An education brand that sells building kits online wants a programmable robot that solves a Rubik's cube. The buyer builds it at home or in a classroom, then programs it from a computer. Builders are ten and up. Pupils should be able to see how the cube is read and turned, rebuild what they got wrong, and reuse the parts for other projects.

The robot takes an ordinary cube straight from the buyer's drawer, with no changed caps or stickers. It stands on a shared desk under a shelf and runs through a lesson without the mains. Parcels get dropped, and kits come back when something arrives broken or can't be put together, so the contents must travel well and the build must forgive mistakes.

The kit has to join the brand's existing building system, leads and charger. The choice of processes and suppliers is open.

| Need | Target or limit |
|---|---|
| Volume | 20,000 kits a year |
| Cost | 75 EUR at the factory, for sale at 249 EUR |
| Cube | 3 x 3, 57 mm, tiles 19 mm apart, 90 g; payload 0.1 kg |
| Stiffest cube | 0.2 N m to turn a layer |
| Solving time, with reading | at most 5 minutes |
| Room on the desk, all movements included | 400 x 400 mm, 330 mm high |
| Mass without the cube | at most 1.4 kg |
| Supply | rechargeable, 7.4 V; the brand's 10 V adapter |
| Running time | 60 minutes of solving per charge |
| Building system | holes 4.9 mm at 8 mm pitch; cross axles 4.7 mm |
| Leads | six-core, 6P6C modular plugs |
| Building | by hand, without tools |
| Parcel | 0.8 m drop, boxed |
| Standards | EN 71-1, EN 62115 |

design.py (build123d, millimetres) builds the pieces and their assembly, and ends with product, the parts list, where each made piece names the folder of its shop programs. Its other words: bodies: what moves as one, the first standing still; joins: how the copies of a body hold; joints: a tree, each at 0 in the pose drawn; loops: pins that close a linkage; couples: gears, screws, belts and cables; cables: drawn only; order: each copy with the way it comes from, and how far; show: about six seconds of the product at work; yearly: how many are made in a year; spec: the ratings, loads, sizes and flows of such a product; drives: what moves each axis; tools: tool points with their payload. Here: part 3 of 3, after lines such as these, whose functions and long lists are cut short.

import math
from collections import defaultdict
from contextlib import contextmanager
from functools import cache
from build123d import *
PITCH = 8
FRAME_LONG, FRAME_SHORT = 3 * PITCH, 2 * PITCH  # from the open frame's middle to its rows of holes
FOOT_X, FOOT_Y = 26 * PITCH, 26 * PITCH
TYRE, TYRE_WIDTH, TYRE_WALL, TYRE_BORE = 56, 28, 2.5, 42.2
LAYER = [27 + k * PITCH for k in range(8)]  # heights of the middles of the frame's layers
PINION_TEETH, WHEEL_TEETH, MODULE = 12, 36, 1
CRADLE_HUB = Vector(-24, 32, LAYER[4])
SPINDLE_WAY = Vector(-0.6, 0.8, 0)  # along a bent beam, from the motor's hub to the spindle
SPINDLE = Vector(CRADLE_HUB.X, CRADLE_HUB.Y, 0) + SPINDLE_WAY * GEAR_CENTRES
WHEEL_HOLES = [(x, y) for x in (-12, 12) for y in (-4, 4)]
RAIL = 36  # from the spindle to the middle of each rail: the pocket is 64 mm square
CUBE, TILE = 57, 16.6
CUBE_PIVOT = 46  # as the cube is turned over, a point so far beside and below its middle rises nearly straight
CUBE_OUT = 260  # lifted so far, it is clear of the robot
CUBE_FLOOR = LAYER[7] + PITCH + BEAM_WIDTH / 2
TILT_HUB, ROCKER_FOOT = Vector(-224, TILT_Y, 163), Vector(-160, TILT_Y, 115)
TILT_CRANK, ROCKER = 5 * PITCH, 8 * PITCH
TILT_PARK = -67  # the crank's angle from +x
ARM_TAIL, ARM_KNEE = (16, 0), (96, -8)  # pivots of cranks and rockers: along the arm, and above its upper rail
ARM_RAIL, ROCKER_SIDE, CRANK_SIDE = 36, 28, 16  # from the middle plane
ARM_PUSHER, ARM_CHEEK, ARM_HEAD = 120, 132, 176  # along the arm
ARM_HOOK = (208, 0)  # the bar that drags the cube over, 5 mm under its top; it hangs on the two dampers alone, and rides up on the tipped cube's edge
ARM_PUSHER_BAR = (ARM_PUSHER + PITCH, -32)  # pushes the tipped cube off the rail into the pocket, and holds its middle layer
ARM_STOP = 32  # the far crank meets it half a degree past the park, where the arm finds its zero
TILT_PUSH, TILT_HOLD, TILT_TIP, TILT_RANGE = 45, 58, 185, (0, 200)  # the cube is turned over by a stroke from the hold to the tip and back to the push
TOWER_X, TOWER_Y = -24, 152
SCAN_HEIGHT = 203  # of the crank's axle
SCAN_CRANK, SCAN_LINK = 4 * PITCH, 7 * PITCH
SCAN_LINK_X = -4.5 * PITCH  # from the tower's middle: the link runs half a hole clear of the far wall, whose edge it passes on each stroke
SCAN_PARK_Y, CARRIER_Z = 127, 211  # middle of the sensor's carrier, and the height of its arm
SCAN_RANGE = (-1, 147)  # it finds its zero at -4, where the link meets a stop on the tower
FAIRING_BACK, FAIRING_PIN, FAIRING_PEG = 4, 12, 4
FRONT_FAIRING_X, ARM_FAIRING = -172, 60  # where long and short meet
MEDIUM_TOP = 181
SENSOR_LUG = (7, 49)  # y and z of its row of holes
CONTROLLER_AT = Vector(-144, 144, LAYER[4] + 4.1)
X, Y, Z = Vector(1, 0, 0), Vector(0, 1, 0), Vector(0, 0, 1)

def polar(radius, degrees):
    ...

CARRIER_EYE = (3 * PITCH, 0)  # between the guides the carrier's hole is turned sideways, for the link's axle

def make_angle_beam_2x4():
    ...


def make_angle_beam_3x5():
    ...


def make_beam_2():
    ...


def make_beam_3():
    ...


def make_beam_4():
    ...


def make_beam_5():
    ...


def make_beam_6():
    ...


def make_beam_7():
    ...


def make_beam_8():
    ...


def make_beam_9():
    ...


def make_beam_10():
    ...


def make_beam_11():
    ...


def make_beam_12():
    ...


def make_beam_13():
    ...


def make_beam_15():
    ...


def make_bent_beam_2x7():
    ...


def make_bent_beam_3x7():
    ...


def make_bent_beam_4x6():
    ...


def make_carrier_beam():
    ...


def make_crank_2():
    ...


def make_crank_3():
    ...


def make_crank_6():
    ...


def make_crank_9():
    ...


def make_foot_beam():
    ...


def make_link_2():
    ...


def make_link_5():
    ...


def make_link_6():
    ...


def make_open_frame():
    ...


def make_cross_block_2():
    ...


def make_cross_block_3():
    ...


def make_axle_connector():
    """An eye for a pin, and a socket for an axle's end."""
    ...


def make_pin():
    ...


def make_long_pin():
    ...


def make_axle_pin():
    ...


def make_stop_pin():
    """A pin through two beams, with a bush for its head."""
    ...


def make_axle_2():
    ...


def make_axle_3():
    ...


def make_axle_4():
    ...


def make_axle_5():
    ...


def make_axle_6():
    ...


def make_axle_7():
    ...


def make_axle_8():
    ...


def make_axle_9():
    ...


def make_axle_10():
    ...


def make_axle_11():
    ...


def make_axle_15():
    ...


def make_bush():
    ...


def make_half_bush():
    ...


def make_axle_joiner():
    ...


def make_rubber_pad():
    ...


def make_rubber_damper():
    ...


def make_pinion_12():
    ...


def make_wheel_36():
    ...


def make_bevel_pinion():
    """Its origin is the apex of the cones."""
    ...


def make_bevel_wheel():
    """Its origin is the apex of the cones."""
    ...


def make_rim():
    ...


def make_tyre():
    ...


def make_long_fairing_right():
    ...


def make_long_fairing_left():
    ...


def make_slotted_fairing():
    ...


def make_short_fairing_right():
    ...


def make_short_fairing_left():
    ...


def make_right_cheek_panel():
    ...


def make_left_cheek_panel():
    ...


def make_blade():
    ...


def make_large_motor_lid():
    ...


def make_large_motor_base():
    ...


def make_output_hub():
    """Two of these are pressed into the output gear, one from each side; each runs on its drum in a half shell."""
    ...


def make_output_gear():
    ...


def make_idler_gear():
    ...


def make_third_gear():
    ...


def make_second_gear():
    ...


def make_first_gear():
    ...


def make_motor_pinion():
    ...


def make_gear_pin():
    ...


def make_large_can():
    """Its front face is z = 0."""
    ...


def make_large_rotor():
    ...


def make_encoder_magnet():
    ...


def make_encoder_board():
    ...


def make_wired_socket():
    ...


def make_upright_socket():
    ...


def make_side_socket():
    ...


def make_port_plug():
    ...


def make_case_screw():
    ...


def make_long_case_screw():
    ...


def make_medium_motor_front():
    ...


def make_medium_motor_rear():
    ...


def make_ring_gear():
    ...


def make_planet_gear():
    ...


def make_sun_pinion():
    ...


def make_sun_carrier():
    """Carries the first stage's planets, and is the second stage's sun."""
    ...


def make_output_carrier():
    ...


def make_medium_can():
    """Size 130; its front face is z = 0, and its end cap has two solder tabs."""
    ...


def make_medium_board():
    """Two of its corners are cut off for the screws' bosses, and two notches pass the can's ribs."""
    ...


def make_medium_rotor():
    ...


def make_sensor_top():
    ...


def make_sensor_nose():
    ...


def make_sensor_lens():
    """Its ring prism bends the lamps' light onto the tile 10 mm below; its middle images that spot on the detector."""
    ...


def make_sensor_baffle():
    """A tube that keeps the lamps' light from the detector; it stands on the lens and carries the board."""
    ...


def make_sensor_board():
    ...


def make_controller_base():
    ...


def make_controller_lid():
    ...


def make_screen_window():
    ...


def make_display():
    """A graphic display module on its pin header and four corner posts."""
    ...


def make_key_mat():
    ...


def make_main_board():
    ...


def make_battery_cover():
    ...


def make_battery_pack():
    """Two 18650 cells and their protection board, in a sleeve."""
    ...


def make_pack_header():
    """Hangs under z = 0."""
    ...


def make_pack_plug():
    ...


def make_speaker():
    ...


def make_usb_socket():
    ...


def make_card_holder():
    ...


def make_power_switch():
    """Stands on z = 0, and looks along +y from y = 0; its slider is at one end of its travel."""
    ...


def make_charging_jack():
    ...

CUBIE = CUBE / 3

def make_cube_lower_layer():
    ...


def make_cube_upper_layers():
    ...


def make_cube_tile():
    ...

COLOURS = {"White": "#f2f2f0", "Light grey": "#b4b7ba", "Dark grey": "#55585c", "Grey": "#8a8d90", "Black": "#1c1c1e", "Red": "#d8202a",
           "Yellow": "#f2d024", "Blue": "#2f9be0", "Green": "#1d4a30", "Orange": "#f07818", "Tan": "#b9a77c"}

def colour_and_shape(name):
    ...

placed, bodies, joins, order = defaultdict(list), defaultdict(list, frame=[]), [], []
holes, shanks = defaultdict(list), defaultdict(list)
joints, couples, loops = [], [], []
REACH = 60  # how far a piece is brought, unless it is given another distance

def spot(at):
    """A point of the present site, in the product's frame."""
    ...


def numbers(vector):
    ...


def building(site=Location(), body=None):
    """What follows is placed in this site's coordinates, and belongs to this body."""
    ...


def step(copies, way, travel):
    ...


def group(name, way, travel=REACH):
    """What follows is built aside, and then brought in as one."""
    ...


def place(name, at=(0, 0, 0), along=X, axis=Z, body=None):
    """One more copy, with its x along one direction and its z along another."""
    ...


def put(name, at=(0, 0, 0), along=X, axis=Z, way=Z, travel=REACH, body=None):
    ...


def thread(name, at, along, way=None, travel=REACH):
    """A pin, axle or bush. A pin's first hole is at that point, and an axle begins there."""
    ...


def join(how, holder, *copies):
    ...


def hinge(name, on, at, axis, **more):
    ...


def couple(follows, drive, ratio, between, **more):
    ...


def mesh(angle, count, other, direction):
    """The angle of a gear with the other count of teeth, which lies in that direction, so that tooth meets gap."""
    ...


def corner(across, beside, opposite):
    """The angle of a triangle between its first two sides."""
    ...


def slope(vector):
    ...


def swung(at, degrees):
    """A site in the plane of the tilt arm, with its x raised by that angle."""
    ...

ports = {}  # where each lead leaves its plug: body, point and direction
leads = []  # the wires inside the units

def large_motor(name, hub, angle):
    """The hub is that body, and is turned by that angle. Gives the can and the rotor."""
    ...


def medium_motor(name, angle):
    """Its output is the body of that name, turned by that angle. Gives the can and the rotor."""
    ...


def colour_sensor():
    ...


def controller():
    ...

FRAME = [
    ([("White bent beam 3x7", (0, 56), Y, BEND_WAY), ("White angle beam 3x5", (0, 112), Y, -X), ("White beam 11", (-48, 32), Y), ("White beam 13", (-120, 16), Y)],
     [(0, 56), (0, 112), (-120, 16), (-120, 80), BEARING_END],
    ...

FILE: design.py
def fairings(side, up, slotted=False):
    """A long and a short fairing, end to end; the long one points along x, and their skins look to that side of y."""
    axis, along = Z * up, X * -side * up
    long, short = ("right", "left") if along.X > 0 else ("left", "right")
    put("Slotted fairing" if slotted else f"Long fairing {long}", along=along, axis=axis, way=axis)
    put(f"Short fairing {short}", along=along, axis=axis, way=axis)


def front_fairing():
    """Four shells on two angle beams, which are part of the frame's fifth layer."""
    with building(Pos(FRONT_FAIRING_X, 0, LAYER[4])), group("front fairing", Z):
        put("Grey angle beam 3x5", X * (FAIRING_PIN + PITCH), Y)
        put("Grey angle beam 2x4", X * -FAIRING_PIN, Y, -Z)
        for side in (-1, 1):
            thread("Blue long pin", (side * FAIRING_PIN, 0, PITCH), -Z, Z)
        fairings(-1, 1, slotted=True)
        fairings(-1, -1)


for z, (beams, pins, long_pins) in zip(LAYER, FRAME):
    if z == LAYER[4]:
        front_fairing()
    for name, at, along, *short in beams:
        put(name, (*at, z), along, along.cross(short[0]).normalized() if short else Z)
    for name, spots in (("Black pin", pins), ("Blue long pin", long_pins)):
        for at in spots:
            thread(name, (*at, z), Z)
for x in (-128, -96):
    thread("Red stop pin", (x, 16, LAYER[4]), Z)

for x in (0, -FOOT_X):
    for y in (0, FOOT_Y):
        with building(Pos(x, y, TYRE_WIDTH / 2)), group(f"foot {x} {y}", -Z):
            join("press", put("Rim"), put("Tyre"))  # stretched on
            thread(*(("Black axle 4", Z * -7) if x and not y else ("Black axle 5", Z * -3)), Z)  # the short one clears the fairing
            thread("Light grey bush", Z * (LAYER[0] - TYRE_WIDTH / 2), Z)

# ---------------------------------------------------------------- axis A
PINION_TURN = mesh(0, WHEEL_TEETH, PINION_TEETH, math.degrees(math.atan2(-SPINDLE_WAY.Y, -SPINDLE_WAY.X)))
with building(Plane(CRADLE_HUB, x_dir=-X, z_dir=-Z).location), group("cradle motor", -Z):
    CRADLE_MOTOR = large_motor("cradle motor", "cradle hub", 180 - PINION_TURN)
    hinge("cradle hub", "frame", (0, 0, 0), Z)
with building(Pos(CRADLE_HUB.X, CRADLE_HUB.Y) * Rot(0, 0, PINION_TURN), "cradle hub"):
    thread("Black axle 6", Z * (LAYER[1] - 4), Z)
    CRADLE_PINION = put("Black pinion 12", Z * LAYER[6])


def rail(axle, along):
    """The rounded top of one side of the pocket."""
    thread(f"Black axle {axle}", along * -axle * 4, along)
    thread("Light grey axle joiner", (0, 0, 0), along)
    for side in (-1, 1):
        thread("White bush", along * side * 12, along * side)


RAIL_Z = LAYER[7] + 3 * PITCH
with building(Pos(SPINDLE), "cradle"):
    hinge("cradle", "frame", Z * LAYER[3], Z)
    with group("cradle", Z, 120):
        CRADLE_WHEEL = put("Black wheel 36", Z * LAYER[6])
        thread("Black axle 7", Z * (LAYER[0] - 4), Z, -Z)
        for x, y in WHEEL_HOLES:
            thread("Black pin", (x, y, LAYER[6]), Z)
            put("Grey cross block 2", (math.copysign(20, x), y, LAYER[7]), X * -math.copysign(1, x), Y)
        for x in (-20, 20):
            thread("Black axle 10", (x, -40, LAYER[7]), Y, travel=90)
            put("Light grey link 2", (x, -28, LAYER[7]), Z, Y, -Y)
            thread("Black axle 8", (x, -32, LAYER[7] + PITCH), Y)
        CRADLE_FLOOR = {y: put("Black beam 8", (-28, y, LAYER[7] + PITCH), X, -Y, Y, 70) for y in range(-20, 21, PITCH)}
        for x in (-20, 20):
            put("Light grey link 2", (x, 28, LAYER[7]), Z, Y, Y)
        for x in (-RAIL, RAIL):
            with building(Pos(x, 0, RAIL_Z)), group(f"cradle side {x}", Z):
                rail(8, Y)
                for way in (-Y, Y):
                    put("Yellow crank 3", way * 20, -Z, Y, way)
                    thread("Black pin", way * 20 - Z * PITCH, way)
                    put("Red beam 4", way * 28, -Z, Y, way)
                    thread("Black pin", way * 28 - Z * 3 * PITCH, way)
                    thread("Blue axle pin", way * 28 - Z * 2 * PITCH, way)
        for way, ends in ((-Y, ("Blue", "Black")), (Y, ("Black", "Blue"))):
            put("White beam 10", way * RAIL - X * RAIL + Z * LAYER[7], X, Y, way)
            with building(Pos(way * RAIL + Z * RAIL_Z)), group(f"cradle end {way.Y:.0f}", way):
                rail(6, X)
                for out, colour in zip((-X, X), ends):
                    put(f"{colour} crank 3", out * 20, -Z, X, out)
                    thread("Blue long pin", out * 20 - Z * PITCH, out)
                    put("Grey beam 3", out * 28, -Z, X, out)
                    thread("Blue pin", out * 28, out)
                    put("Grey cross block 3", out * RAIL - Z * 2 * PITCH, Z, Y, out)
    thread("Light grey bush", Z * LAYER[0], -Z, travel=22)
couple("cradle hub", "cradle", WHEEL_TEETH / PINION_TEETH, [CRADLE_PINION, CRADLE_WHEEL])

# ---------------------------------------------------------------- axis B
TAIL_PIVOT = (swung(TILT_HUB, TILT_PARK) * Pos(TILT_CRANK, 0, 0)).position
TAIL_TO_KNEE = Vector(ARM_KNEE[0] - ARM_TAIL[0], 0, ARM_KNEE[1] - ARM_TAIL[1])
ROCKER_PARK = slope(TAIL_PIVOT - ROCKER_FOOT) - corner((TAIL_PIVOT - ROCKER_FOOT).length, ROCKER, TAIL_TO_KNEE.length)
KNEE_PIVOT = (swung(ROCKER_FOOT, ROCKER_PARK) * Pos(ROCKER, 0, 0)).position
ARM_SITE = swung(TAIL_PIVOT, slope(KNEE_PIVOT - TAIL_PIVOT) - slope(TAIL_TO_KNEE)) * Pos(-ARM_TAIL[0], 0, -ARM_TAIL[1])


def arm_rail(side):
    """One side of the arm: x runs along it, and z up from the middle of its upper row."""
    out = Y * side
    put("Light grey beam 12", (-8, 0, -8))
    for x in (0, 8, 24, 40, 56, 80):
        thread("Blue long pin" if side > 0 and x == ARM_STOP - PITCH else "Black pin", (x, 0, -8), Z)
    put("Grey cross block 3", X * ARM_TAIL[0], -X, Y)
    put("Dark grey beam 4", X * 24)
    put("White beam 15", X * 56)
    for x in (ARM_KNEE[0] - PITCH, 112, ARM_PUSHER, 128, 152):
        thread("Black pin", X * x, -Z)
    for x in (104, 136):
        thread("Blue long pin", X * x, -Z)
    thread("Blue axle pin", X * 144, -Z)
    put("Grey cross block 2", (ARM_KNEE[0], 0, ARM_KNEE[1]), -X, Y, -Z)
    put("Red beam 2", (104, 0, -8), way=-Z)
    put("Black beam 2", (128, 0, -8), way=-Z)
    thread("White bush", (144, 0, -8), -Z)
    put("Black axle connector", (152, 0, -8), way=-Z)
    for x in (160, 168):
        thread("Black pin", X * x, Z)
    put("Blue beam 3", (152, 0, 8))
    thread("Black pin", (152, 0, 8), Z)
    put("Black axle connector", (152, 0, 16))
    for length, z, colour in ((4, -8, "Black"), (5, 16, "White")):
        thread(f"Black axle {length}", (156, 0, z), X)
        thread(f"{colour} bush", (ARM_HEAD - PITCH, 0, z), X)
    put("White beam 5", (ARM_HEAD, 0, -16), Z, X, X)
    thread("Blue axle pin", (ARM_HEAD, 0, -16), -X, travel=14)
    put("Rubber pad", (ARM_HEAD - PITCH, 0, -16), Z, X, -X, 14)
    put("Rubber damper", (ARM_HEAD + PITCH, 0, -16), Z, X, X)  # the rail's axle ends in its upper hole, the hook's in its lower; pulling, it bears on the beam behind it
    thread("Black axle 3", (ARM_HEAD + PITCH / 2, 0, -16), X)
    thread("Black bush", (ARM_HEAD + 2 * PITCH, 0, -16), X)
    put("Grey crank 3", (ARM_HOOK[0] - PITCH, 0, -16), Z, X, X)
    thread("Blue axle pin", (ARM_HOOK[0] - PITCH, 0, ARM_HOOK[1] - PITCH), X)
    put("Light grey cross block 2", (ARM_HEAD + PITCH, 0, 16), -Z, X, X)
    for x, colour in ((14, "Grey"), (18, "Blue")):
        thread(f"{colour} half bush", (ARM_HEAD + x, 0, 16), X)
    foot = Vector(ARM_HOOK[0], 0, ARM_HOOK[1] - PITCH)
    put("Light grey cross block 2", foot, Z, X, X)
    thread("Blue axle pin", (ARM_HOOK[0], 0, ARM_HOOK[1]), -out)
    thread("Black axle 3", X * ARM_TAIL[0] + out, -out)
    thread("Grey bush", X * ARM_TAIL[0] - out * PITCH, -out)
    thread("Grey half bush", X * ARM_TAIL[0] - out * 14, -out)
    if side > 0:
        thread("Black pin", X * ARM_STOP, Z)
        put("Grey angle beam 3x5", (ARM_STOP, 0, PITCH), -X)
        for y in (-8, -16):
            thread("Black pin", (ARM_STOP, y, PITCH), Z)
        put("Grey beam 2", (ARM_STOP, -8, 2 * PITCH), -Y)
    with building(Pos(ARM_FAIRING, 0, PITCH)):
        for x in (-FAIRING_PIN, FAIRING_PIN):
            thread("Blue long pin", (x, 0, -PITCH), Z)
        put("White beam 4", X * -FAIRING_PIN)
        fairings(side, 1)


with group("tilt unit", Z, 160):
    with building(Plane(TILT_HUB, x_dir=-Z, z_dir=-Y).location), group("tilt motor", Z):
        TILT_MOTOR = large_motor("tilt motor", "tilt", TILT_PARK + 90)
    with building(Pos(ROCKER_FOOT)):  # the pedestal
        for z in (-32, -16):
            thread("Blue long pin", (-16, -8, z), -Y)
            thread("Black pin", (-16, 8, z), Y)
        put("Light grey open frame", -Y * CRANK_SIDE - Z * FRAME_LONG, Z, Y, -Y)
        with group("lower tie", Y):  # each axle gets its inner bushes before it goes between the frames
            thread("Black axle 7", (FRAME_SHORT, -26, -32), Y)
            for name, y in (("White bush", -8), ("Red bush", 0), ("White bush", 8)):
                thread(name, (FRAME_SHORT, y, -32), Y)
        with group("upper tie", Y):
            thread("Black axle 11", (FRAME_SHORT, -36, 0), Y)
            for name, y in (("Grey bush", -4), ("Yellow half bush", -10)):
                thread(name, (FRAME_SHORT, y, 0), Y, -Y)
        with building(Rot(0, -ROCKER_PARK, 0), "rockers"), group("rocker axle", Y):
            thread("Black axle 10", Y * -40, Y)
            for y in (-8, 0, 8):
                thread("Grey bush", Y * y, Y)
        put("Light grey open frame", Y * CRANK_SIDE - Z * FRAME_LONG, Z, Y, Y)
        put("White beam 3", (-16, -24, -32), Z, Y, -Y)
        for x in (-FRAME_SHORT, FRAME_SHORT):
            thread("Black axle 8", (x, -32, -2 * FRAME_LONG), Y)
            for way in (-Y, Y):
                thread("Grey half bush", way * 22 + X * x - Z * 2 * FRAME_LONG, way)
                put("Grey cross block 2", way * ROCKER_SIDE + X * x - Z * 2 * FRAME_LONG, -X, Y, way)
        thread("Red half bush", (FRAME_SHORT, -22, -32), -Y)
        for way, z, toward in ((-Y, 0, -Z), (Y, -32, Z)):  # these keep the two tie axles from turning
            thread("Black pin", Vector(FRAME_SHORT, 0, -16) + way * CRANK_SIDE, way)
            put("Light grey crank 3", Vector(FRAME_SHORT, 0, z) + way * 24, toward, Y, way)
        for name, y in (("Light grey bush", -32), ("Light grey bush", 24), ("Yellow half bush", 36), ("Light grey bush", 46)):
            thread(name, (FRAME_SHORT, y, 0), Y * math.copysign(1, y))
    with building(swung(ROCKER_FOOT, ROCKER_PARK), "rockers"):
        hinge("rockers", "frame", (0, 0, 0), -Y)
        for way in (-Y, Y):
            thread("Yellow half bush", way * 22, way)
            put("Black crank 9", way * ROCKER_SIDE, X, Y, way)
            thread("Light grey bush", way * 36, way)
    with building(swung(TILT_HUB, TILT_PARK), "tilt"):
        hinge("tilt", "frame", (0, 0, 0), -Y, range=list(TILT_RANGE))
        thread("Black axle 9", Y * -52, Y, -Y, 90)
        for way in (-Y, Y):
            put("Grey crank 6", way * CRANK_SIDE, X, Y, way)
        for name, y in (("Grey bush", -24), ("Dark grey bush", -32), ("Dark grey bush", -40)):
            thread(name, Y * y, -Y)
    with building(ARM_SITE, "arm"):
        hinge("arm", "tilt", (ARM_TAIL[0], 0, ARM_TAIL[1]), -Y)
        loops.append({"between": ["arm", "rockers"], "at": numbers(KNEE_PIVOT), "axis": [0, -1, 0]})
        hook = Vector(ARM_HOOK[0], 0, ARM_HOOK[1])
        for side in (-1, 1):
            with building(Pos(0, side * ARM_RAIL, 0)), group(f"arm rail {side}", Y * side):
                arm_rail(side)
            if side < 0:
                with group("hook", Y):
                    thread("Black axle 6", hook - Y * 24, Y)
                    for y in (-8, 8, -24, 24):
                        thread("White axle joiner", hook + Y * y, Y * math.copysign(1, y))
        thread("Black axle 10", (ARM_KNEE[0], -40, ARM_KNEE[1]), Y, travel=90)
        with group("pusher", -Z, 30):
            put("Black beam 10", (ARM_PUSHER, -ARM_RAIL, -8), Y)
            bar, low = ARM_PUSHER_BAR
            for way in (-Y, Y):
                thread("Black pin", way * 12 + Vector(ARM_PUSHER, 0, -8), -Z)
                thread("Blue long pin", way * 20 + Vector(ARM_PUSHER, 0, -8), -Z)
                put("Red beam 2", way * 12 + Vector(ARM_PUSHER, 0, -16), way, way=-Z)
            put("Black beam 6", (ARM_PUSHER, -20, -24), Y, way=-Z)
            for way in (-Y, Y):
                for y in (4, 12):
                    thread("Black pin", way * y + Vector(ARM_PUSHER, 0, -24), -Z)
                put("Grey cross block 3", way * 20 + Vector(ARM_PUSHER, 0, low), -way, X, -Z)
                thread("Black axle 3", way * 20 + Vector(bar - 20, 0, low), X)
            put("Black link 6", (bar, -20, low), Y, X, X)
        for side, hand in ((-1, "right"), (1, "left")):
            put(f"White {hand} cheek panel", (ARM_CHEEK, side * ARM_RAIL, -16), X * side, Y * -side, -Z, 30)
    with building(swung(TILT_HUB, TILT_PARK), "tilt"):
        put("Dark grey crank 2", Y * -48, X, Y, -Y)

# ---------------------------------------------------------------- axis C
SCAN_AXLE = Vector(TOWER_X, TOWER_Y, SCAN_HEIGHT)
SCAN_EYE = Vector(TOWER_X, SCAN_PARK_Y, CARRIER_Z - CARRIER_EYE[0])  # midway between the two guides, so that the link doesn't cock them
TO_EYE = SCAN_EYE - SCAN_AXLE


def crank_angle(to_eye):
    """From +y toward +z; the crank swings under its axle, which keeps the link nearly level."""
    return math.degrees(math.atan2(to_eye.Z, to_eye.Y)) + corner(to_eye.length, SCAN_CRANK, SCAN_LINK)


SCAN_PARK = crank_angle(TO_EYE)
SCAN_TIP = SCAN_AXLE + Vector(0, *polar(SCAN_CRANK, SCAN_PARK))
BEVEL_TURN = WHEEL_TEETH / PINION_TEETH * (SCAN_PARK + 90) - 180 / PINION_TEETH
POST_FOOT, LOWER_FRAME, UPPER_FRAME = LAYER[4], 163, 195
SENSOR_TRAVEL = SCAN_PARK_Y - PITCH - SENSOR_LUG[0] - SPINDLE.Y


def scan_to(radius):
    """How far the crank turns to bring the sensor to that distance from the spindle."""
    return round(SCAN_PARK - crank_angle(TO_EYE - Y * (SENSOR_TRAVEL - radius)), 1)


def tower_wall(side):
    """The site is on the tower's middle line, on the floor."""
    out = X * side
    for z in (LOWER_FRAME - 24, LOWER_FRAME - 8, LOWER_FRAME + 8):
        thread("Blue long pin", out * 8 + Vector(0, FRAME_SHORT, z), out)
    put("Grey open frame", out * 16 + Z * LOWER_FRAME, Z, X, out)
    for z in (LOWER_FRAME - 24, LOWER_FRAME - 8, LOWER_FRAME + 24):
        thread("Black pin", out * 16 + Vector(0, -FRAME_SHORT, z), out)
    ties = [Vector(0, -FRAME_SHORT, LOWER_FRAME + 8), Vector(0, FRAME_SHORT, LOWER_FRAME + 24)]
    for at in ties * (side < 0):
        thread("Black pin", out * 16 + at, out)
    with group(f"tower head {side}", out):
        put("Grey open frame", out * 24 + Z * UPPER_FRAME, Z, X)
        for y in (-FRAME_SHORT, FRAME_SHORT):
            thread("Black pin", out * 24 + Vector(0, y, SCAN_HEIGHT), -out)
        put("Grey beam 5", out * 16 + Vector(0, -FRAME_SHORT, SCAN_HEIGHT), Y, X, -out)
    for at in ties * (side > 0):
        thread("Red stop pin", out * 16 + at, out)
    for end, beside in ((-1, out), (1, -out)):
        with building(Pos(out * 24 + Y * end * FRAME_SHORT)), group(f"tower leg {side} {end}", out):
            put("Grey beam 13", Z * POST_FOOT, Z, X)
            for z in (POST_FOOT, POST_FOOT + 2 * PITCH):
                thread("Black pin", Z * z, beside)
            put("Red angle beam 2x4", beside * PITCH + Z * LAYER[3], Z, -X, beside)
            for y in (0, PITCH):
                thread("Black pin", beside * PITCH + Vector(0, y, LAYER[3]), -beside)
            put("Grey cross block 3", Vector(0, (-1, 2)[end > 0] * PITCH, LAYER[3]), Y * -end, Z, -beside)


for x in (-24, 24):
    for y in (-24, 32):
        thread("Blue axle pin", (TOWER_X + x, TOWER_Y + y, LAYER[2]), Z)

with group("tower", Z, 160):
    with building(Pos(TOWER_X, TOWER_Y, MEDIUM_TOP)), group("scan motor", Z):
        SCAN_MOTOR = medium_motor("scan motor", BEVEL_TURN)
    with building(Pos(SCAN_AXLE) * Rot(0, 0, BEVEL_TURN), "scan motor"):
        hinge("scan motor", "frame", Z * (MEDIUM_TOP - SCAN_HEIGHT), Z)
        thread("Red axle 2", Z * (MEDIUM_TOP - SCAN_HEIGHT - 6.8), Z)
        SCAN_PINION = put("Tan bevel pinion")
    with building(Pos(TOWER_X, TOWER_Y)):
        tower_wall(-1)
    with building(Pos(SCAN_AXLE) * Rot(SCAN_PARK, 0, 0), "scan"):
        hinge("scan", "frame", (0, 0, 0), -X, range=list(SCAN_RANGE))
        with group("scan axle", X):
            thread("Black axle 9", X * (SCAN_LINK_X - 2 * PITCH), X)
            SCAN_WHEEL = put("Dark grey bevel wheel", along=Y, axis=-X, way=X)
            for x in (0, -PITCH):
                thread("Grey bush", X * x, -X)
        thread("Grey bush", X * -3 * PITCH, -X)
    with building(Pos(TOWER_X, TOWER_Y)):
        tower_wall(1)
    with building(Pos(TOWER_X - 2 * PITCH, SCAN_PARK_Y, CARRIER_Z), "sensor"):
        joints.append({"name": "sensor", "type": "slide", "on": "frame", "moves": "sensor", "at": numbers(spot((-PITCH, 0, -16))), "axis": [0, -1, 0], "range": [-1, SENSOR_TRAVEL + 0.5]})
        with group("sensor carriage", -Y, 130):
            put("Grey carrier beam", X * -PITCH, -Z, -Y)
            for z in (-32, -16):  # two guides that slide in the tower's far wall, and stand out behind it when parked
                thread("Light grey axle 15", (-PITCH, -4, z), Y, -Y, 130)
            for x in (-PITCH, 0):
                thread("Red pin", X * x, -Y)
            thread("Red axle 3", (PITCH, -12, 0), Y)
            thread("Black bush", (PITCH, PITCH, 0), Y)
            thread("Black axle 3", (-4, 0, -CARRIER_EYE[0]), -X)
            thread("Grey half bush", (SCAN_LINK_X + 2 * PITCH + 6, 0, -CARRIER_EYE[0]), -X)
            with building(Pos(0, -PITCH - SENSOR_LUG[0], -SENSOR_LUG[1])), group("colour sensor", -Y):
                colour_sensor()
    with building(Plane(SCAN_TIP, x_dir=SCAN_EYE - SCAN_TIP, z_dir=X).location, "scan link"):
        hinge("scan link", "scan", Z * SCAN_LINK_X, Z)
        loops.append({"between": ["scan link", "sensor"], "at": numbers(SCAN_EYE + X * SCAN_LINK_X), "axis": [1, 0, 0]})
        put("Black beam 8", Z * SCAN_LINK_X, way=-Z)
    with building(Pos(SCAN_EYE), "sensor"):
        thread("Grey half bush", X * (SCAN_LINK_X - 6), -X)
    with building(Pos(SCAN_AXLE) * Rot(SCAN_PARK, 0, 0), "scan"), group("scan crank", -X):
        put("Dark grey link 5", X * (SCAN_LINK_X - PITCH), Y, X)
        thread("Red axle 2", (SCAN_LINK_X - 1.5 * PITCH, SCAN_CRANK, 0), X)
    with building(Pos(TOWER_X - 3 * PITCH, TOWER_Y, UPPER_FRAME + FRAME_LONG)):  # the link's stop
        for y in (0, FRAME_SHORT):
            thread("Black pin", Y * y, -X)
        put("Grey angle beam 3x5", (-PITCH, SCAN_CRANK, 0), -Y, X, -X)
    with building(Pos(0, TOWER_Y - 3 * PITCH, UPPER_FRAME)):  # the blade
        thread("Blue long pin", Y * PITCH, -Y)
        thread("Black pin", (0, PITCH, 16), -Y)
        put("White blade", X * -16, X, -Y, -Y)
        for at in ((-16, 0, 0), (-16, 0, 8), (0, 0, 8)):
            thread("Black pin", at, -Y)
        for name, z in (("Green beam 3", 0), ("Grey beam 3", 8)):
            put(name, (-16, -PITCH, z), X, Y, -Y)
couple("scan motor", "scan", -WHEEL_TEETH / PINION_TEETH, [SCAN_PINION, SCAN_WHEEL])

with building(Pos(CONTROLLER_AT)), group("controller", Z):
    controller()

# ---------------------------------------------------------------- the cube
FACES = {"Red": Z, "Orange": -Z, "White": -Y, "Blue": Y, "Yellow": X, "Green": -X}
with building(Pos(SPINDLE + Z * CUBE_FLOOR)), group("cube", Z):
    layers = [place("Cube lower layer", body="cube"), place("Cube upper layers", Z * CUBIE, body="cube twist")]
    step(layers, Z, REACH)
    # The cube lies loose in the pocket. It is turned over with the cradle at a quarter turn, and of its layers only the lowest turns
    joints.append({"name": "cube", "type": "turn-slide", "on": "cradle", "moves": "cube", "at": numbers(spot((0, -CUBE_PIVOT, CUBE / 2 - CUBE_PIVOT))), "axis": [0, 0, 1], "about": [-1, 0, 0],
                   "range": {"slide": [0, CUBE_OUT], "turn": [0, 90]}, "after": {"cube.slide": CUBE_OUT}, "loose": True})
    hinge("cube twist", "cube", Z * CUBIE, Z)
    for colour, normal in FACES.items():
        across = Y if normal.X else X
        spots = [Z * CUBE / 2 + normal * CUBE / 2 + across * a * CUBIE + normal.cross(across) * b * CUBIE for a in (-1, 0, 1) for b in (-1, 0, 1)]
        tiles = [place(f"{colour} cube tile", at, across, normal, "cube twist" if at.Z > CUBIE else "cube") for at in spots]
        step(tiles, normal, 10)
        joins += [[tile, layers[at.Z > CUBIE], "glue"] for tile, at in zip(tiles, spots)]

# Each pin snaps into the holes at its ends, and each axle is gripped by the cross holes on it.
for body, rods in shanks.items():
    for rod, start, way, stretches in rods:
        for copy, middle, kind in holes[body]:
            along = sum((m - s) * w for m, s, w in zip(middle, start, way))
            if math.dist(middle, [s + w * along for s, w in zip(start, way)]) < 0.1:
                joins += [[rod, copy, how] for low, high, fits, how in stretches if low <= along <= high and kind == fits]

BOUGHT = {
    "Gear pin": {"bought": "ISO2338 2x20"},
    "Case screw": {"bought": "TAPPING 2.2x9.5"},
    "Long case screw": {"bought": "TAPPING 2.2x38"},  # longer than the standard's list: ordered to length
    "Large can": {"bought": "brushed DC motor 7.2 V 2.5 W, 24 mm can, 2 mm D shaft", "finish": "zinc steel", "material": "steel", "grams": 22},
    "Large rotor": {"bought": "brushed DC motor 7.2 V 2.5 W, 24 mm can, 2 mm D shaft", "finish": "copper", "material": "steel", "grams": 13},
    "Medium can": {"bought": "brushed DC motor 7.2 V 1.5 W, size 130, 2 mm D shaft", "finish": "zinc steel", "material": "steel", "grams": 11},
    "Medium rotor": {"bought": "brushed DC motor 7.2 V 1.5 W, size 130, 2 mm D shaft", "finish": "copper", "material": "steel", "grams": 6},
    "Encoder magnet": {"bought": "bonded ferrite ring magnet 8 x 2 x 2, eight poles, magnetised axially", "finish": "dark grey plastic", "material": "ferrite", "grams": 0.4},
    "Wired socket": {"bought": "modular jack 6P6C 1.5 A, with six leads", "finish": "black plastic", "material": "PA6", "grams": 2.5},
    "Side socket": {"bought": "modular jack 6P6C 1.5 A, side entry, through-hole, with two pegs", "finish": "black plastic", "material": "PA6", "grams": 2},
    "Upright socket": {"bought": "modular jack 6P6C 1.5 A, top entry, surface-mount, with two solder tabs", "finish": "black plastic", "material": "PA6", "grams": 2.5},
    "Lead plug": {"bought": "modular plug 6P6C 1.5 A", "finish": "black plastic", "material": "PC", "grams": 1.2},
    "Battery pack": {"bought": "Li-ion pack 2S 18650 7.4 V 2.2 Ah with protection board and 10k thermistor", "finish": "blue plastic", "material": "steel", "grams": 96},
    "Pack header": {"bought": "JST XH header, 5 ways, 3 A a contact", "finish": "white plastic", "material": "PA6", "grams": 0.6},
    "Pack plug": {"bought": "JST XH plug, 5 ways, 3 A a contact", "finish": "white plastic", "material": "PA6", "grams": 0.5},
    "Charging jack": {"bought": "DC jack 3.5 x 1.35, surface-mount, 5 A", "finish": "black plastic", "material": "PA6", "grams": 0.8},
    "Speaker": {"bought": "board-mounted speaker 20 mm 8 ohm 0.5 W", "finish": "black plastic", "material": "steel", "grams": 3},
    "Display": {"bought": "graphic LCD module 128 x 64 3.3 V SPI", "finish": "#3c3e3c plastic", "material": "glass", "grams": 14},
    "USB socket": {"bought": "USB mini-B socket, surface-mount", "finish": "stainless steel", "material": "steel", "grams": 0.8},
    "Card holder": {"bought": "microSD card holder, push-pull, surface-mount", "finish": "stainless steel", "material": "steel", "grams": 0.5},
    "Power switch": {"bought": "slide switch SPDT, right-angle, 12 V 0.1 A", "finish": "black plastic", "material": "steel", "grams": 0.6},
}
CUBE_PROP = {"bought": "puzzle cube 3 x 3, 57 mm", "material": "ABS", "prop": True}
BOUGHT |= {"Cube lower layer": CUBE_PROP | {"finish": "black plastic", "grams": 29}, "Cube upper layers": CUBE_PROP | {"finish": "black plastic", "grams": 56}}
BOUGHT |= {f"{colour} cube tile": CUBE_PROP | {"finish": f"{tile} plastic", "grams": 0.1}
           for colour, tile in zip(FACES, ("#d80c1c", "#f07818", "#d4d2d8", "#1848c0", "#f8ec18", "#109040"))}
# Material and colour of the made pieces whose names don't give them; all others are of ABS.
MATERIALS = {"acetal (POM)": ("pin", "axle", "gear", "pinion", "wheel", "carrier", "hub"), "TPE": ("tyre", "pad", "damper"), "silicone": ("mat",), "PC": ("lens", "window"), "FR4": ("board",)}
PLAIN = {"Light grey": ("Large motor base", "Large motor lid", "Medium motor front", "Sensor nose", "Key mat"), "Grey": ("Controller base", "Battery cover"), "Dark grey": ("Rim",),
         "Black": ("Tyre", "Rubber pad", "Rubber damper", "Sensor baffle"), "Red": ("Output hub", "Output carrier")}


def material(shape):
    word = [word for word in shape.split() if word.isalpha()][-1]
    return next((name for name, words in MATERIALS.items() if word in words), "ABS")


# The way of each lead between its plugs, as points and directions.
LEAD, LEAD_FLAT = 2.6, 4.4  # a flat lead's thickness, and its width in the sensor's open loop
CRADLE_LEAD = [((-145, 47, 59), (0, -1, 0)), ((-138, 25, 64), (0.7, -0.4, 0.6)), ((-126, 30, 82), (0, 0.4, 0.9)), ((-134, 56, 103), (0, 1, 0.1)), ((-133, 90, 101), (-0.1, 1, -0.1)),
               ((-147, 103, 98), (-1, 0.1, -0.1)), ((-204, 93, 96), (-1, 0.2, 0)), ((-216, 110, 96), (0.2, 1, 0))]
TILT_LEAD = [((-197, 63, 39), (0.1, 1, -0.2)), ((-196, 78, 41), (0, 0.9, 0.4)), ((-196, 89, 55), (0, 0, 1)), ((-208, 96, 84), (-0.4, 0.3, 0.9)), ((-219, 122, 107), (0, 1, 0)),
             ((-218, 152, 103), (0.1, 1, -0.3))]
SCAN_LEAD = [((-24, 160, 80), (0, 0.5, -0.9)), ((-34, 188, 66), (-0.7, 0.7, -0.2)), ((-70, 196, 60), (-1, 0, 0)), ((-195, 190, 66), (-1, -0.2, 0.2)),
             ((-221, 164, 88), (0.3, -0.8, 0.5))]
SENSOR_LEAD = [((-28, 110, 226), (0.9, 0.1, 0.2)), ((26, 132, 191), (0.6, 0.4, -0.7)), ((49, 160, 143), (0, 0.4, -0.9)), ((27, 184, 102), (-0.8, 0.2, -0.6)),
               ((-10, 186, 88), (-1, 0, 0)), ((-58, 179, 92), (-0.9, -0.4, 0.2))]


def cable(start, end, way, carried=0, thick=LEAD):
    """From one plug to the other; its first points may go along with the first plug."""
    body, at, out = ports[end]
    between = [[ports[start][0] if k < carried else body, list(point), numbers(Vector(direction).normalized())] for k, (point, direction) in enumerate(way)]
    return {"d": thick, "finish": "black rubber", "through": [ports[start], *between, [body, at, numbers(-Vector(out))]]}


# The crank's angle, and the cube's turn and lift: the hook drags it over the rail until it stays leaning there, and the pusher slides it home on its next face.
TURN_OVER = [(TILT_HOLD, 0, 0), (105, 0, 0), (123, 10, 18), (132, 20, 35.6), (142, 30, 45), (155, 45, 59), (164, 61, 74.2), (TILT_TIP, 61, 74.2), (112, 61, 74.2), (102, 70, 84), (86, 80, 96),
             (70, 86, 103), (60, 88, 103), (52, 89, 93), (TILT_PUSH, 90, 2 * CUBE_PIVOT)]


def made(name):
    colour, shape = colour_and_shape(name)
    colour = colour or next((colour for colour, names in PLAIN.items() if name in names), "White")
    finish = {"PC": "clear", "FR4": "green plastic", "TPE": "black rubber"}.get(material(shape), f"{COLOURS[colour]} plastic")
    return {"folder": shape.replace(" ", "_"), "material": material(shape), "finish": finish}


if __name__ == "__main__":
    assembly = Compound(children=[
        *[at * make_angle_beam_2x4() for at in placed["Grey angle beam 2x4"]],  # Grey angle beam 2x4
        *[at * make_angle_beam_2x4() for at in placed["Red angle beam 2x4"]],  # Red angle beam 2x4
        *[at * make_angle_beam_3x5() for at in placed["Black angle beam 3x5"]],  # Black angle beam 3x5
        *[at * make_angle_beam_3x5() for at in placed["Grey angle beam 3x5"]],  # Grey angle beam 3x5
        *[at * make_angle_beam_3x5() for at in placed["White angle beam 3x5"]],  # White angle beam 3x5
        *[at * make_axle_2() for at in placed["Red axle 2"]],  # Red axle 2
        *[at * make_axle_3() for at in placed["Black axle 3"]],  # Black axle 3
        *[at * make_axle_3() for at in placed["Red axle 3"]],  # Red axle 3
        *[at * make_axle_4() for at in placed["Black axle 4"]],  # Black axle 4
        *[at * make_axle_5() for at in placed["Black axle 5"]],  # Black axle 5
        *[at * make_axle_6() for at in placed["Black axle 6"]],  # Black axle 6
        *[at * make_axle_7() for at in placed["Black axle 7"]],  # Black axle 7
        *[at * make_axle_8() for at in placed["Black axle 8"]],  # Black axle 8
        *[at * make_axle_9() for at in placed["Black axle 9"]],  # Black axle 9
        *[at * make_axle_10() for at in placed["Black axle 10"]],  # Black axle 10
        *[at * make_axle_11() for at in placed["Black axle 11"]],  # Black axle 11
        *[at * make_axle_15() for at in placed["Light grey axle 15"]],  # Light grey axle 15
        *[at * make_axle_connector() for at in placed["Black axle connector"]],  # Black axle connector
        *[at * make_axle_joiner() for at in placed["Light grey axle joiner"]],  # Light grey axle joiner
        *[at * make_axle_joiner() for at in placed["White axle joiner"]],  # White axle joiner
        *[at * make_axle_pin() for at in placed["Blue axle pin"]],  # Blue axle pin
        *[at * make_battery_cover() for at in placed["Battery cover"]],  # Battery cover
        *[at * make_battery_pack() for at in placed["Battery pack"]],  # Battery pack
        *[at * make_beam_2() for at in placed["Black beam 2"]],  # Black beam 2
        *[at * make_beam_2() for at in placed["Grey beam 2"]],  # Grey beam 2
        *[at * make_beam_2() for at in placed["Red beam 2"]],  # Red beam 2
        *[at * make_beam_3() for at in placed["Blue beam 3"]],  # Blue beam 3
        *[at * make_beam_3() for at in placed["Green beam 3"]],  # Green beam 3
        *[at * make_beam_3() for at in placed["Grey beam 3"]],  # Grey beam 3
        *[at * make_beam_3() for at in placed["Red beam 3"]],  # Red beam 3
        *[at * make_beam_3() for at in placed["White beam 3"]],  # White beam 3
        *[at * make_beam_4() for at in placed["Dark grey beam 4"]],  # Dark grey beam 4
        *[at * make_beam_4() for at in placed["Grey beam 4"]],  # Grey beam 4
        *[at * make_beam_4() for at in placed["Red beam 4"]],  # Red beam 4
        *[at * make_beam_4() for at in placed["White beam 4"]],  # White beam 4
        *[at * make_beam_5() for at in placed["Grey beam 5"]],  # Grey beam 5
        *[at * make_beam_5() for at in placed["White beam 5"]],  # White beam 5
        *[at * make_beam_6() for at in placed["Black beam 6"]],  # Black beam 6
        *[at * make_beam_6() for at in placed["Grey beam 6"]],  # Grey beam 6
        *[at * make_beam_6() for at in placed["White beam 6"]],  # White beam 6
        *[at * make_beam_7() for at in placed["Grey beam 7"]],  # Grey beam 7
        *[at * make_beam_8() for at in placed["Black beam 8"]],  # Black beam 8
        *[at * make_beam_9() for at in placed["Grey beam 9"]],  # Grey beam 9
        *[at * make_beam_10() for at in placed["Black beam 10"]],  # Black beam 10
        *[at * make_beam_10() for at in placed["Grey beam 10"]],  # Grey beam 10
        *[at * make_beam_10() for at in placed["White beam 10"]],  # White beam 10
        *[at * make_beam_11() for at in placed["Grey beam 11"]],  # Grey beam 11
        *[at * make_beam_11() for at in placed["White beam 11"]],  # White beam 11
        *[at * make_beam_12() for at in placed["Light grey beam 12"]],  # Light grey beam 12
        *[at * make_beam_12() for at in placed["White beam 12"]],  # White beam 12
        *[at * make_beam_13() for at in placed["Grey beam 13"]],  # Grey beam 13
        *[at * make_beam_13() for at in placed["White beam 13"]],  # White beam 13
        *[at * make_beam_15() for at in placed["Grey beam 15"]],  # Grey beam 15
        *[at * make_beam_15() for at in placed["White beam 15"]],  # White beam 15
        *[at * make_bent_beam_2x7() for at in placed["White bent beam 2x7"]],  # White bent beam 2x7
        *[at * make_bent_beam_3x7() for at in placed["White bent beam 3x7"]],  # White bent beam 3x7
        *[at * make_bent_beam_4x6() for at in placed["Grey bent beam 4x6"]],  # Grey bent beam 4x6
        *[at * make_bevel_pinion() for at in placed["Tan bevel pinion"]],  # Tan bevel pinion
        *[at * make_bevel_wheel() for at in placed["Dark grey bevel wheel"]],  # Dark grey bevel wheel
        *[at * make_blade() for at in placed["White blade"]],  # White blade
        *[at * make_bush() for at in placed["Black bush"]],  # Black bush
        *[at * make_bush() for at in placed["Dark grey bush"]],  # Dark grey bush
        *[at * make_bush() for at in placed["Grey bush"]],  # Grey bush
        *[at * make_bush() for at in placed["Light grey bush"]],  # Light grey bush
        *[at * make_bush() for at in placed["Red bush"]],  # Red bush
        *[at * make_bush() for at in placed["White bush"]],  # White bush
        *[at * make_card_holder() for at in placed["Card holder"]],  # Card holder
        *[at * make_carrier_beam() for at in placed["Grey carrier beam"]],  # Grey carrier beam
        *[at * make_case_screw() for at in placed["Case screw"]],  # Case screw
        *[at * make_charging_jack() for at in placed["Charging jack"]],  # Charging jack
        *[at * make_controller_base() for at in placed["Controller base"]],  # Controller base
        *[at * make_controller_lid() for at in placed["Controller lid"]],  # Controller lid
        *[at * make_crank_2() for at in placed["Dark grey crank 2"]],  # Dark grey crank 2
        *[at * make_crank_3() for at in placed["Black crank 3"]],  # Black crank 3
        *[at * make_crank_3() for at in placed["Blue crank 3"]],  # Blue crank 3
        *[at * make_crank_3() for at in placed["Grey crank 3"]],  # Grey crank 3
        *[at * make_crank_3() for at in placed["Light grey crank 3"]],  # Light grey crank 3
        *[at * make_crank_3() for at in placed["Yellow crank 3"]],  # Yellow crank 3
        *[at * make_crank_6() for at in placed["Grey crank 6"]],  # Grey crank 6
        *[at * make_crank_9() for at in placed["Black crank 9"]],  # Black crank 9
        *[at * make_cross_block_2() for at in placed["Grey cross block 2"]],  # Grey cross block 2
        *[at * make_cross_block_2() for at in placed["Light grey cross block 2"]],  # Light grey cross block 2
        *[at * make_cross_block_3() for at in placed["Grey cross block 3"]],  # Grey cross block 3
        *[at * make_cube_lower_layer() for at in placed["Cube lower layer"]],  # Cube lower layer
        *[at * make_cube_tile() for at in placed["Blue cube tile"]],  # Blue cube tile
        *[at * make_cube_tile() for at in placed["Green cube tile"]],  # Green cube tile
        *[at * make_cube_tile() for at in placed["Orange cube tile"]],  # Orange cube tile
        *[at * make_cube_tile() for at in placed["Red cube tile"]],  # Red cube tile
        *[at * make_cube_tile() for at in placed["White cube tile"]],  # White cube tile
        *[at * make_cube_tile() for at in placed["Yellow cube tile"]],  # Yellow cube tile
        *[at * make_cube_upper_layers() for at in placed["Cube upper layers"]],  # Cube upper layers
        *[at * make_display() for at in placed["Display"]],  # Display
        *[at * make_encoder_board() for at in placed["Encoder board"]],  # Encoder board
        *[at * make_encoder_magnet() for at in placed["Encoder magnet"]],  # Encoder magnet
        *[at * make_first_gear() for at in placed["First gear"]],  # First gear
        *[at * make_foot_beam() for at in placed["White foot beam"]],  # White foot beam
        *[at * make_gear_pin() for at in placed["Gear pin"]],  # Gear pin
        *[at * make_half_bush() for at in placed["Blue half bush"]],  # Blue half bush
        *[at * make_half_bush() for at in placed["Grey half bush"]],  # Grey half bush
        *[at * make_half_bush() for at in placed["Red half bush"]],  # Red half bush
        *[at * make_half_bush() for at in placed["Yellow half bush"]],  # Yellow half bush
        *[at * make_idler_gear() for at in placed["Idler gear"]],  # Idler gear
        *[at * make_key_mat() for at in placed["Key mat"]],  # Key mat
        *[at * make_large_can() for at in placed["Large can"]],  # Large can
        *[at * make_large_motor_base() for at in placed["Large motor base"]],  # Large motor base
        *[at * make_large_motor_lid() for at in placed["Large motor lid"]],  # Large motor lid
        *[at * make_large_rotor() for at in placed["Large rotor"]],  # Large rotor
        *[at * make_port_plug() for at in placed["Lead plug"]],  # Lead plug
        *[at * make_left_cheek_panel() for at in placed["White left cheek panel"]],  # White left cheek panel
        *[at * make_link_2() for at in placed["Light grey link 2"]],  # Light grey link 2
        *[at * make_link_5() for at in placed["Dark grey link 5"]],  # Dark grey link 5
        *[at * make_link_6() for at in placed["Black link 6"]],  # Black link 6
        *[at * make_long_case_screw() for at in placed["Long case screw"]],  # Long case screw
        *[at * make_long_fairing_left() for at in placed["Long fairing left"]],  # Long fairing left
        *[at * make_long_fairing_right() for at in placed["Long fairing right"]],  # Long fairing right
        *[at * make_long_pin() for at in placed["Blue long pin"]],  # Blue long pin
        *[at * make_main_board() for at in placed["Main board"]],  # Main board
        *[at * make_medium_board() for at in placed["Medium board"]],  # Medium board
        *[at * make_medium_can() for at in placed["Medium can"]],  # Medium can
        *[at * make_medium_motor_front() for at in placed["Medium motor front"]],  # Medium motor front
        *[at * make_medium_motor_rear() for at in placed["Medium motor rear"]],  # Medium motor rear
        *[at * make_medium_rotor() for at in placed["Medium rotor"]],  # Medium rotor
        *[at * make_motor_pinion() for at in placed["Motor pinion"]],  # Motor pinion
        *[at * make_open_frame() for at in placed["Grey open frame"]],  # Grey open frame
        *[at * make_open_frame() for at in placed["Light grey open frame"]],  # Light grey open frame
        *[at * make_output_carrier() for at in placed["Output carrier"]],  # Output carrier
        *[at * make_output_gear() for at in placed["Output gear"]],  # Output gear
        *[at * make_output_hub() for at in placed["Output hub"]],  # Output hub
        *[at * make_pack_header() for at in placed["Pack header"]],  # Pack header
        *[at * make_pack_plug() for at in placed["Pack plug"]],  # Pack plug
        *[at * make_pin() for at in placed["Black pin"]],  # Black pin
        *[at * make_pin() for at in placed["Blue pin"]],  # Blue pin
        *[at * make_pin() for at in placed["Red pin"]],  # Red pin
        *[at * make_pinion_12() for at in placed["Black pinion 12"]],  # Black pinion 12
        *[at * make_planet_gear() for at in placed["Planet gear"]],  # Planet gear
        *[at * make_power_switch() for at in placed["Power switch"]],  # Power switch
        *[at * make_right_cheek_panel() for at in placed["White right cheek panel"]],  # White right cheek panel
        *[at * make_rim() for at in placed["Rim"]],  # Rim
        *[at * make_ring_gear() for at in placed["Ring gear"]],  # Ring gear
        *[at * make_rubber_damper() for at in placed["Rubber damper"]],  # Rubber damper
        *[at * make_rubber_pad() for at in placed["Rubber pad"]],  # Rubber pad
        *[at * make_screen_window() for at in placed["Screen window"]],  # Screen window
        *[at * make_second_gear() for at in placed["Second gear"]],  # Second gear
        *[at * make_sensor_baffle() for at in placed["Sensor baffle"]],  # Sensor baffle
        *[at * make_sensor_board() for at in placed["Sensor board"]],  # Sensor board
        *[at * make_sensor_lens() for at in placed["Sensor lens"]],  # Sensor lens
        *[at * make_sensor_nose() for at in placed["Sensor nose"]],  # Sensor nose
        *[at * make_sensor_top() for at in placed["Sensor top"]],  # Sensor top
        *[at * make_short_fairing_left() for at in placed["Short fairing left"]],  # Short fairing left
        *[at * make_short_fairing_right() for at in placed["Short fairing right"]],  # Short fairing right
        *[at * make_side_socket() for at in placed["Side socket"]],  # Side socket
        *[at * make_slotted_fairing() for at in placed["Slotted fairing"]],  # Slotted fairing
        *[at * make_speaker() for at in placed["Speaker"]],  # Speaker
        *[at * make_stop_pin() for at in placed["Red stop pin"]],  # Red stop pin
        *[at * make_sun_carrier() for at in placed["Sun carrier"]],  # Sun carrier
        *[at * make_sun_pinion() for at in placed["Sun pinion"]],  # Sun pinion
        *[at * make_third_gear() for at in placed["Third gear"]],  # Third gear
        *[at * make_tyre() for at in placed["Tyre"]],  # Tyre
        *[at * make_upright_socket() for at in placed["Upright socket"]],  # Upright socket
        *[at * make_usb_socket() for at in placed["USB socket"]],  # USB socket
        *[at * make_wheel_36() for at in placed["Black wheel 36"]],  # Black wheel 36
        *[at * make_wired_socket() for at in placed["Wired socket"]],  # Wired socket
    ])

product = {
    "name": "Programmable Rubik's cube solver robot",
    "yearly": 20000,
    "pieces": {name: BOUGHT.get(name) or made(name) for name in placed},
    "bodies": dict(bodies),
    "joins": joins,
    "joints": joints,
    "loops": loops,
    "couples": couples,
    "drives": [{"joint": "cradle", "by": CRADLE_MOTOR, "rated": 0.5, "peak": 1, "speed": 330},
               {"joint": "tilt", "by": TILT_MOTOR, "rated": 0.2, "peak": 0.4, "speed": 990},
               {"joint": "scan", "by": SCAN_MOTOR, "rated": 0.2, "peak": 0.35, "speed": 480}],
    "tools": [{"on": CRADLE_FLOOR[4], "at": numbers(SPINDLE + Z * CUBE_FLOOR), "payload_kg": 0.1}],
    "order": order,
    # Supply: the pack gives 7.4 V through two contacts a pole, a 3 A resettable fuse and a 6 A MOSFET, whose gate the slide switch works. A 10 V adapter in the jack feeds the charger
    #   (0.5 A to 8.4 V, with a timer, the pack's thermistor and a blocking diode). 7.4 V feeds two dual bridges (1.5 A a bridge), 5 V (0.3 A) the sensor and the speaker, and 3.3 V (0.2 A)
    #   the processor, encoders, display and card. A large motor stalls at 1.4 A and 0.4 N m, the medium one at 0.8 A; a resettable fuse in each then cuts it off.
    # Each six-core lead carries a motor's two wires, ground, 3.3 V and two encoder channels; the cradle's goes to port A, the scan motor's to C, the tilt motor's to D.
    # The sensor's lead goes to port 4: ground, 5 V, the detector's voltage and three lines that switch its lamps. The ports' supplies are fused, and their signals have series resistors.
    # There are no brakes or fans; the back key puts both bridges to sleep without the processor, and the switch cuts the supply.
    "cables": [cable("cradle motor", "port A", CRADLE_LEAD), cable("tilt motor", "port D", TILT_LEAD), cable("scan motor", "port C", SCAN_LEAD),
               cable("sensor", "port 4", SENSOR_LEAD, carried=1, thick=LEAD_FLAT)] + leads,
    # It reads the centre tile, an edge, a corner and the next edge; the arm holds the upper layers while the cradle turns the lowest by a quarter, and then turns the cube over.
    "show": [{"move": {"scan": scan_to(0)}, "seconds": 0.9},
             {"move": {"scan": scan_to(CUBIE)}, "seconds": 0.4},
             {"move": {"scan": scan_to(math.hypot(CUBIE, CUBIE)), "cradle": 45}, "seconds": 0.4},
             {"move": {"scan": scan_to(CUBIE), "cradle": 90}, "seconds": 0.4},
             {"move": {"scan": 0, "cradle": 0}, "seconds": 0.6},
             {"move": {"tilt": TILT_HOLD}, "seconds": 0.6},
             {"move": {"cradle": 90, "cube twist": -90}, "seconds": 0.7},
             *[{"move": {"tilt": tilt, "cube.turn": turn, "cube.slide": lift}, "seconds": round(abs(tilt - before[0]) / 140, 2), "steady": True}
               for before, (tilt, turn, lift) in zip(TURN_OVER, TURN_OVER[1:])],
             {"move": {"tilt": 0}, "seconds": 0.6}],
    "spec": {"grams": 1200, "volts": 7.4},
}
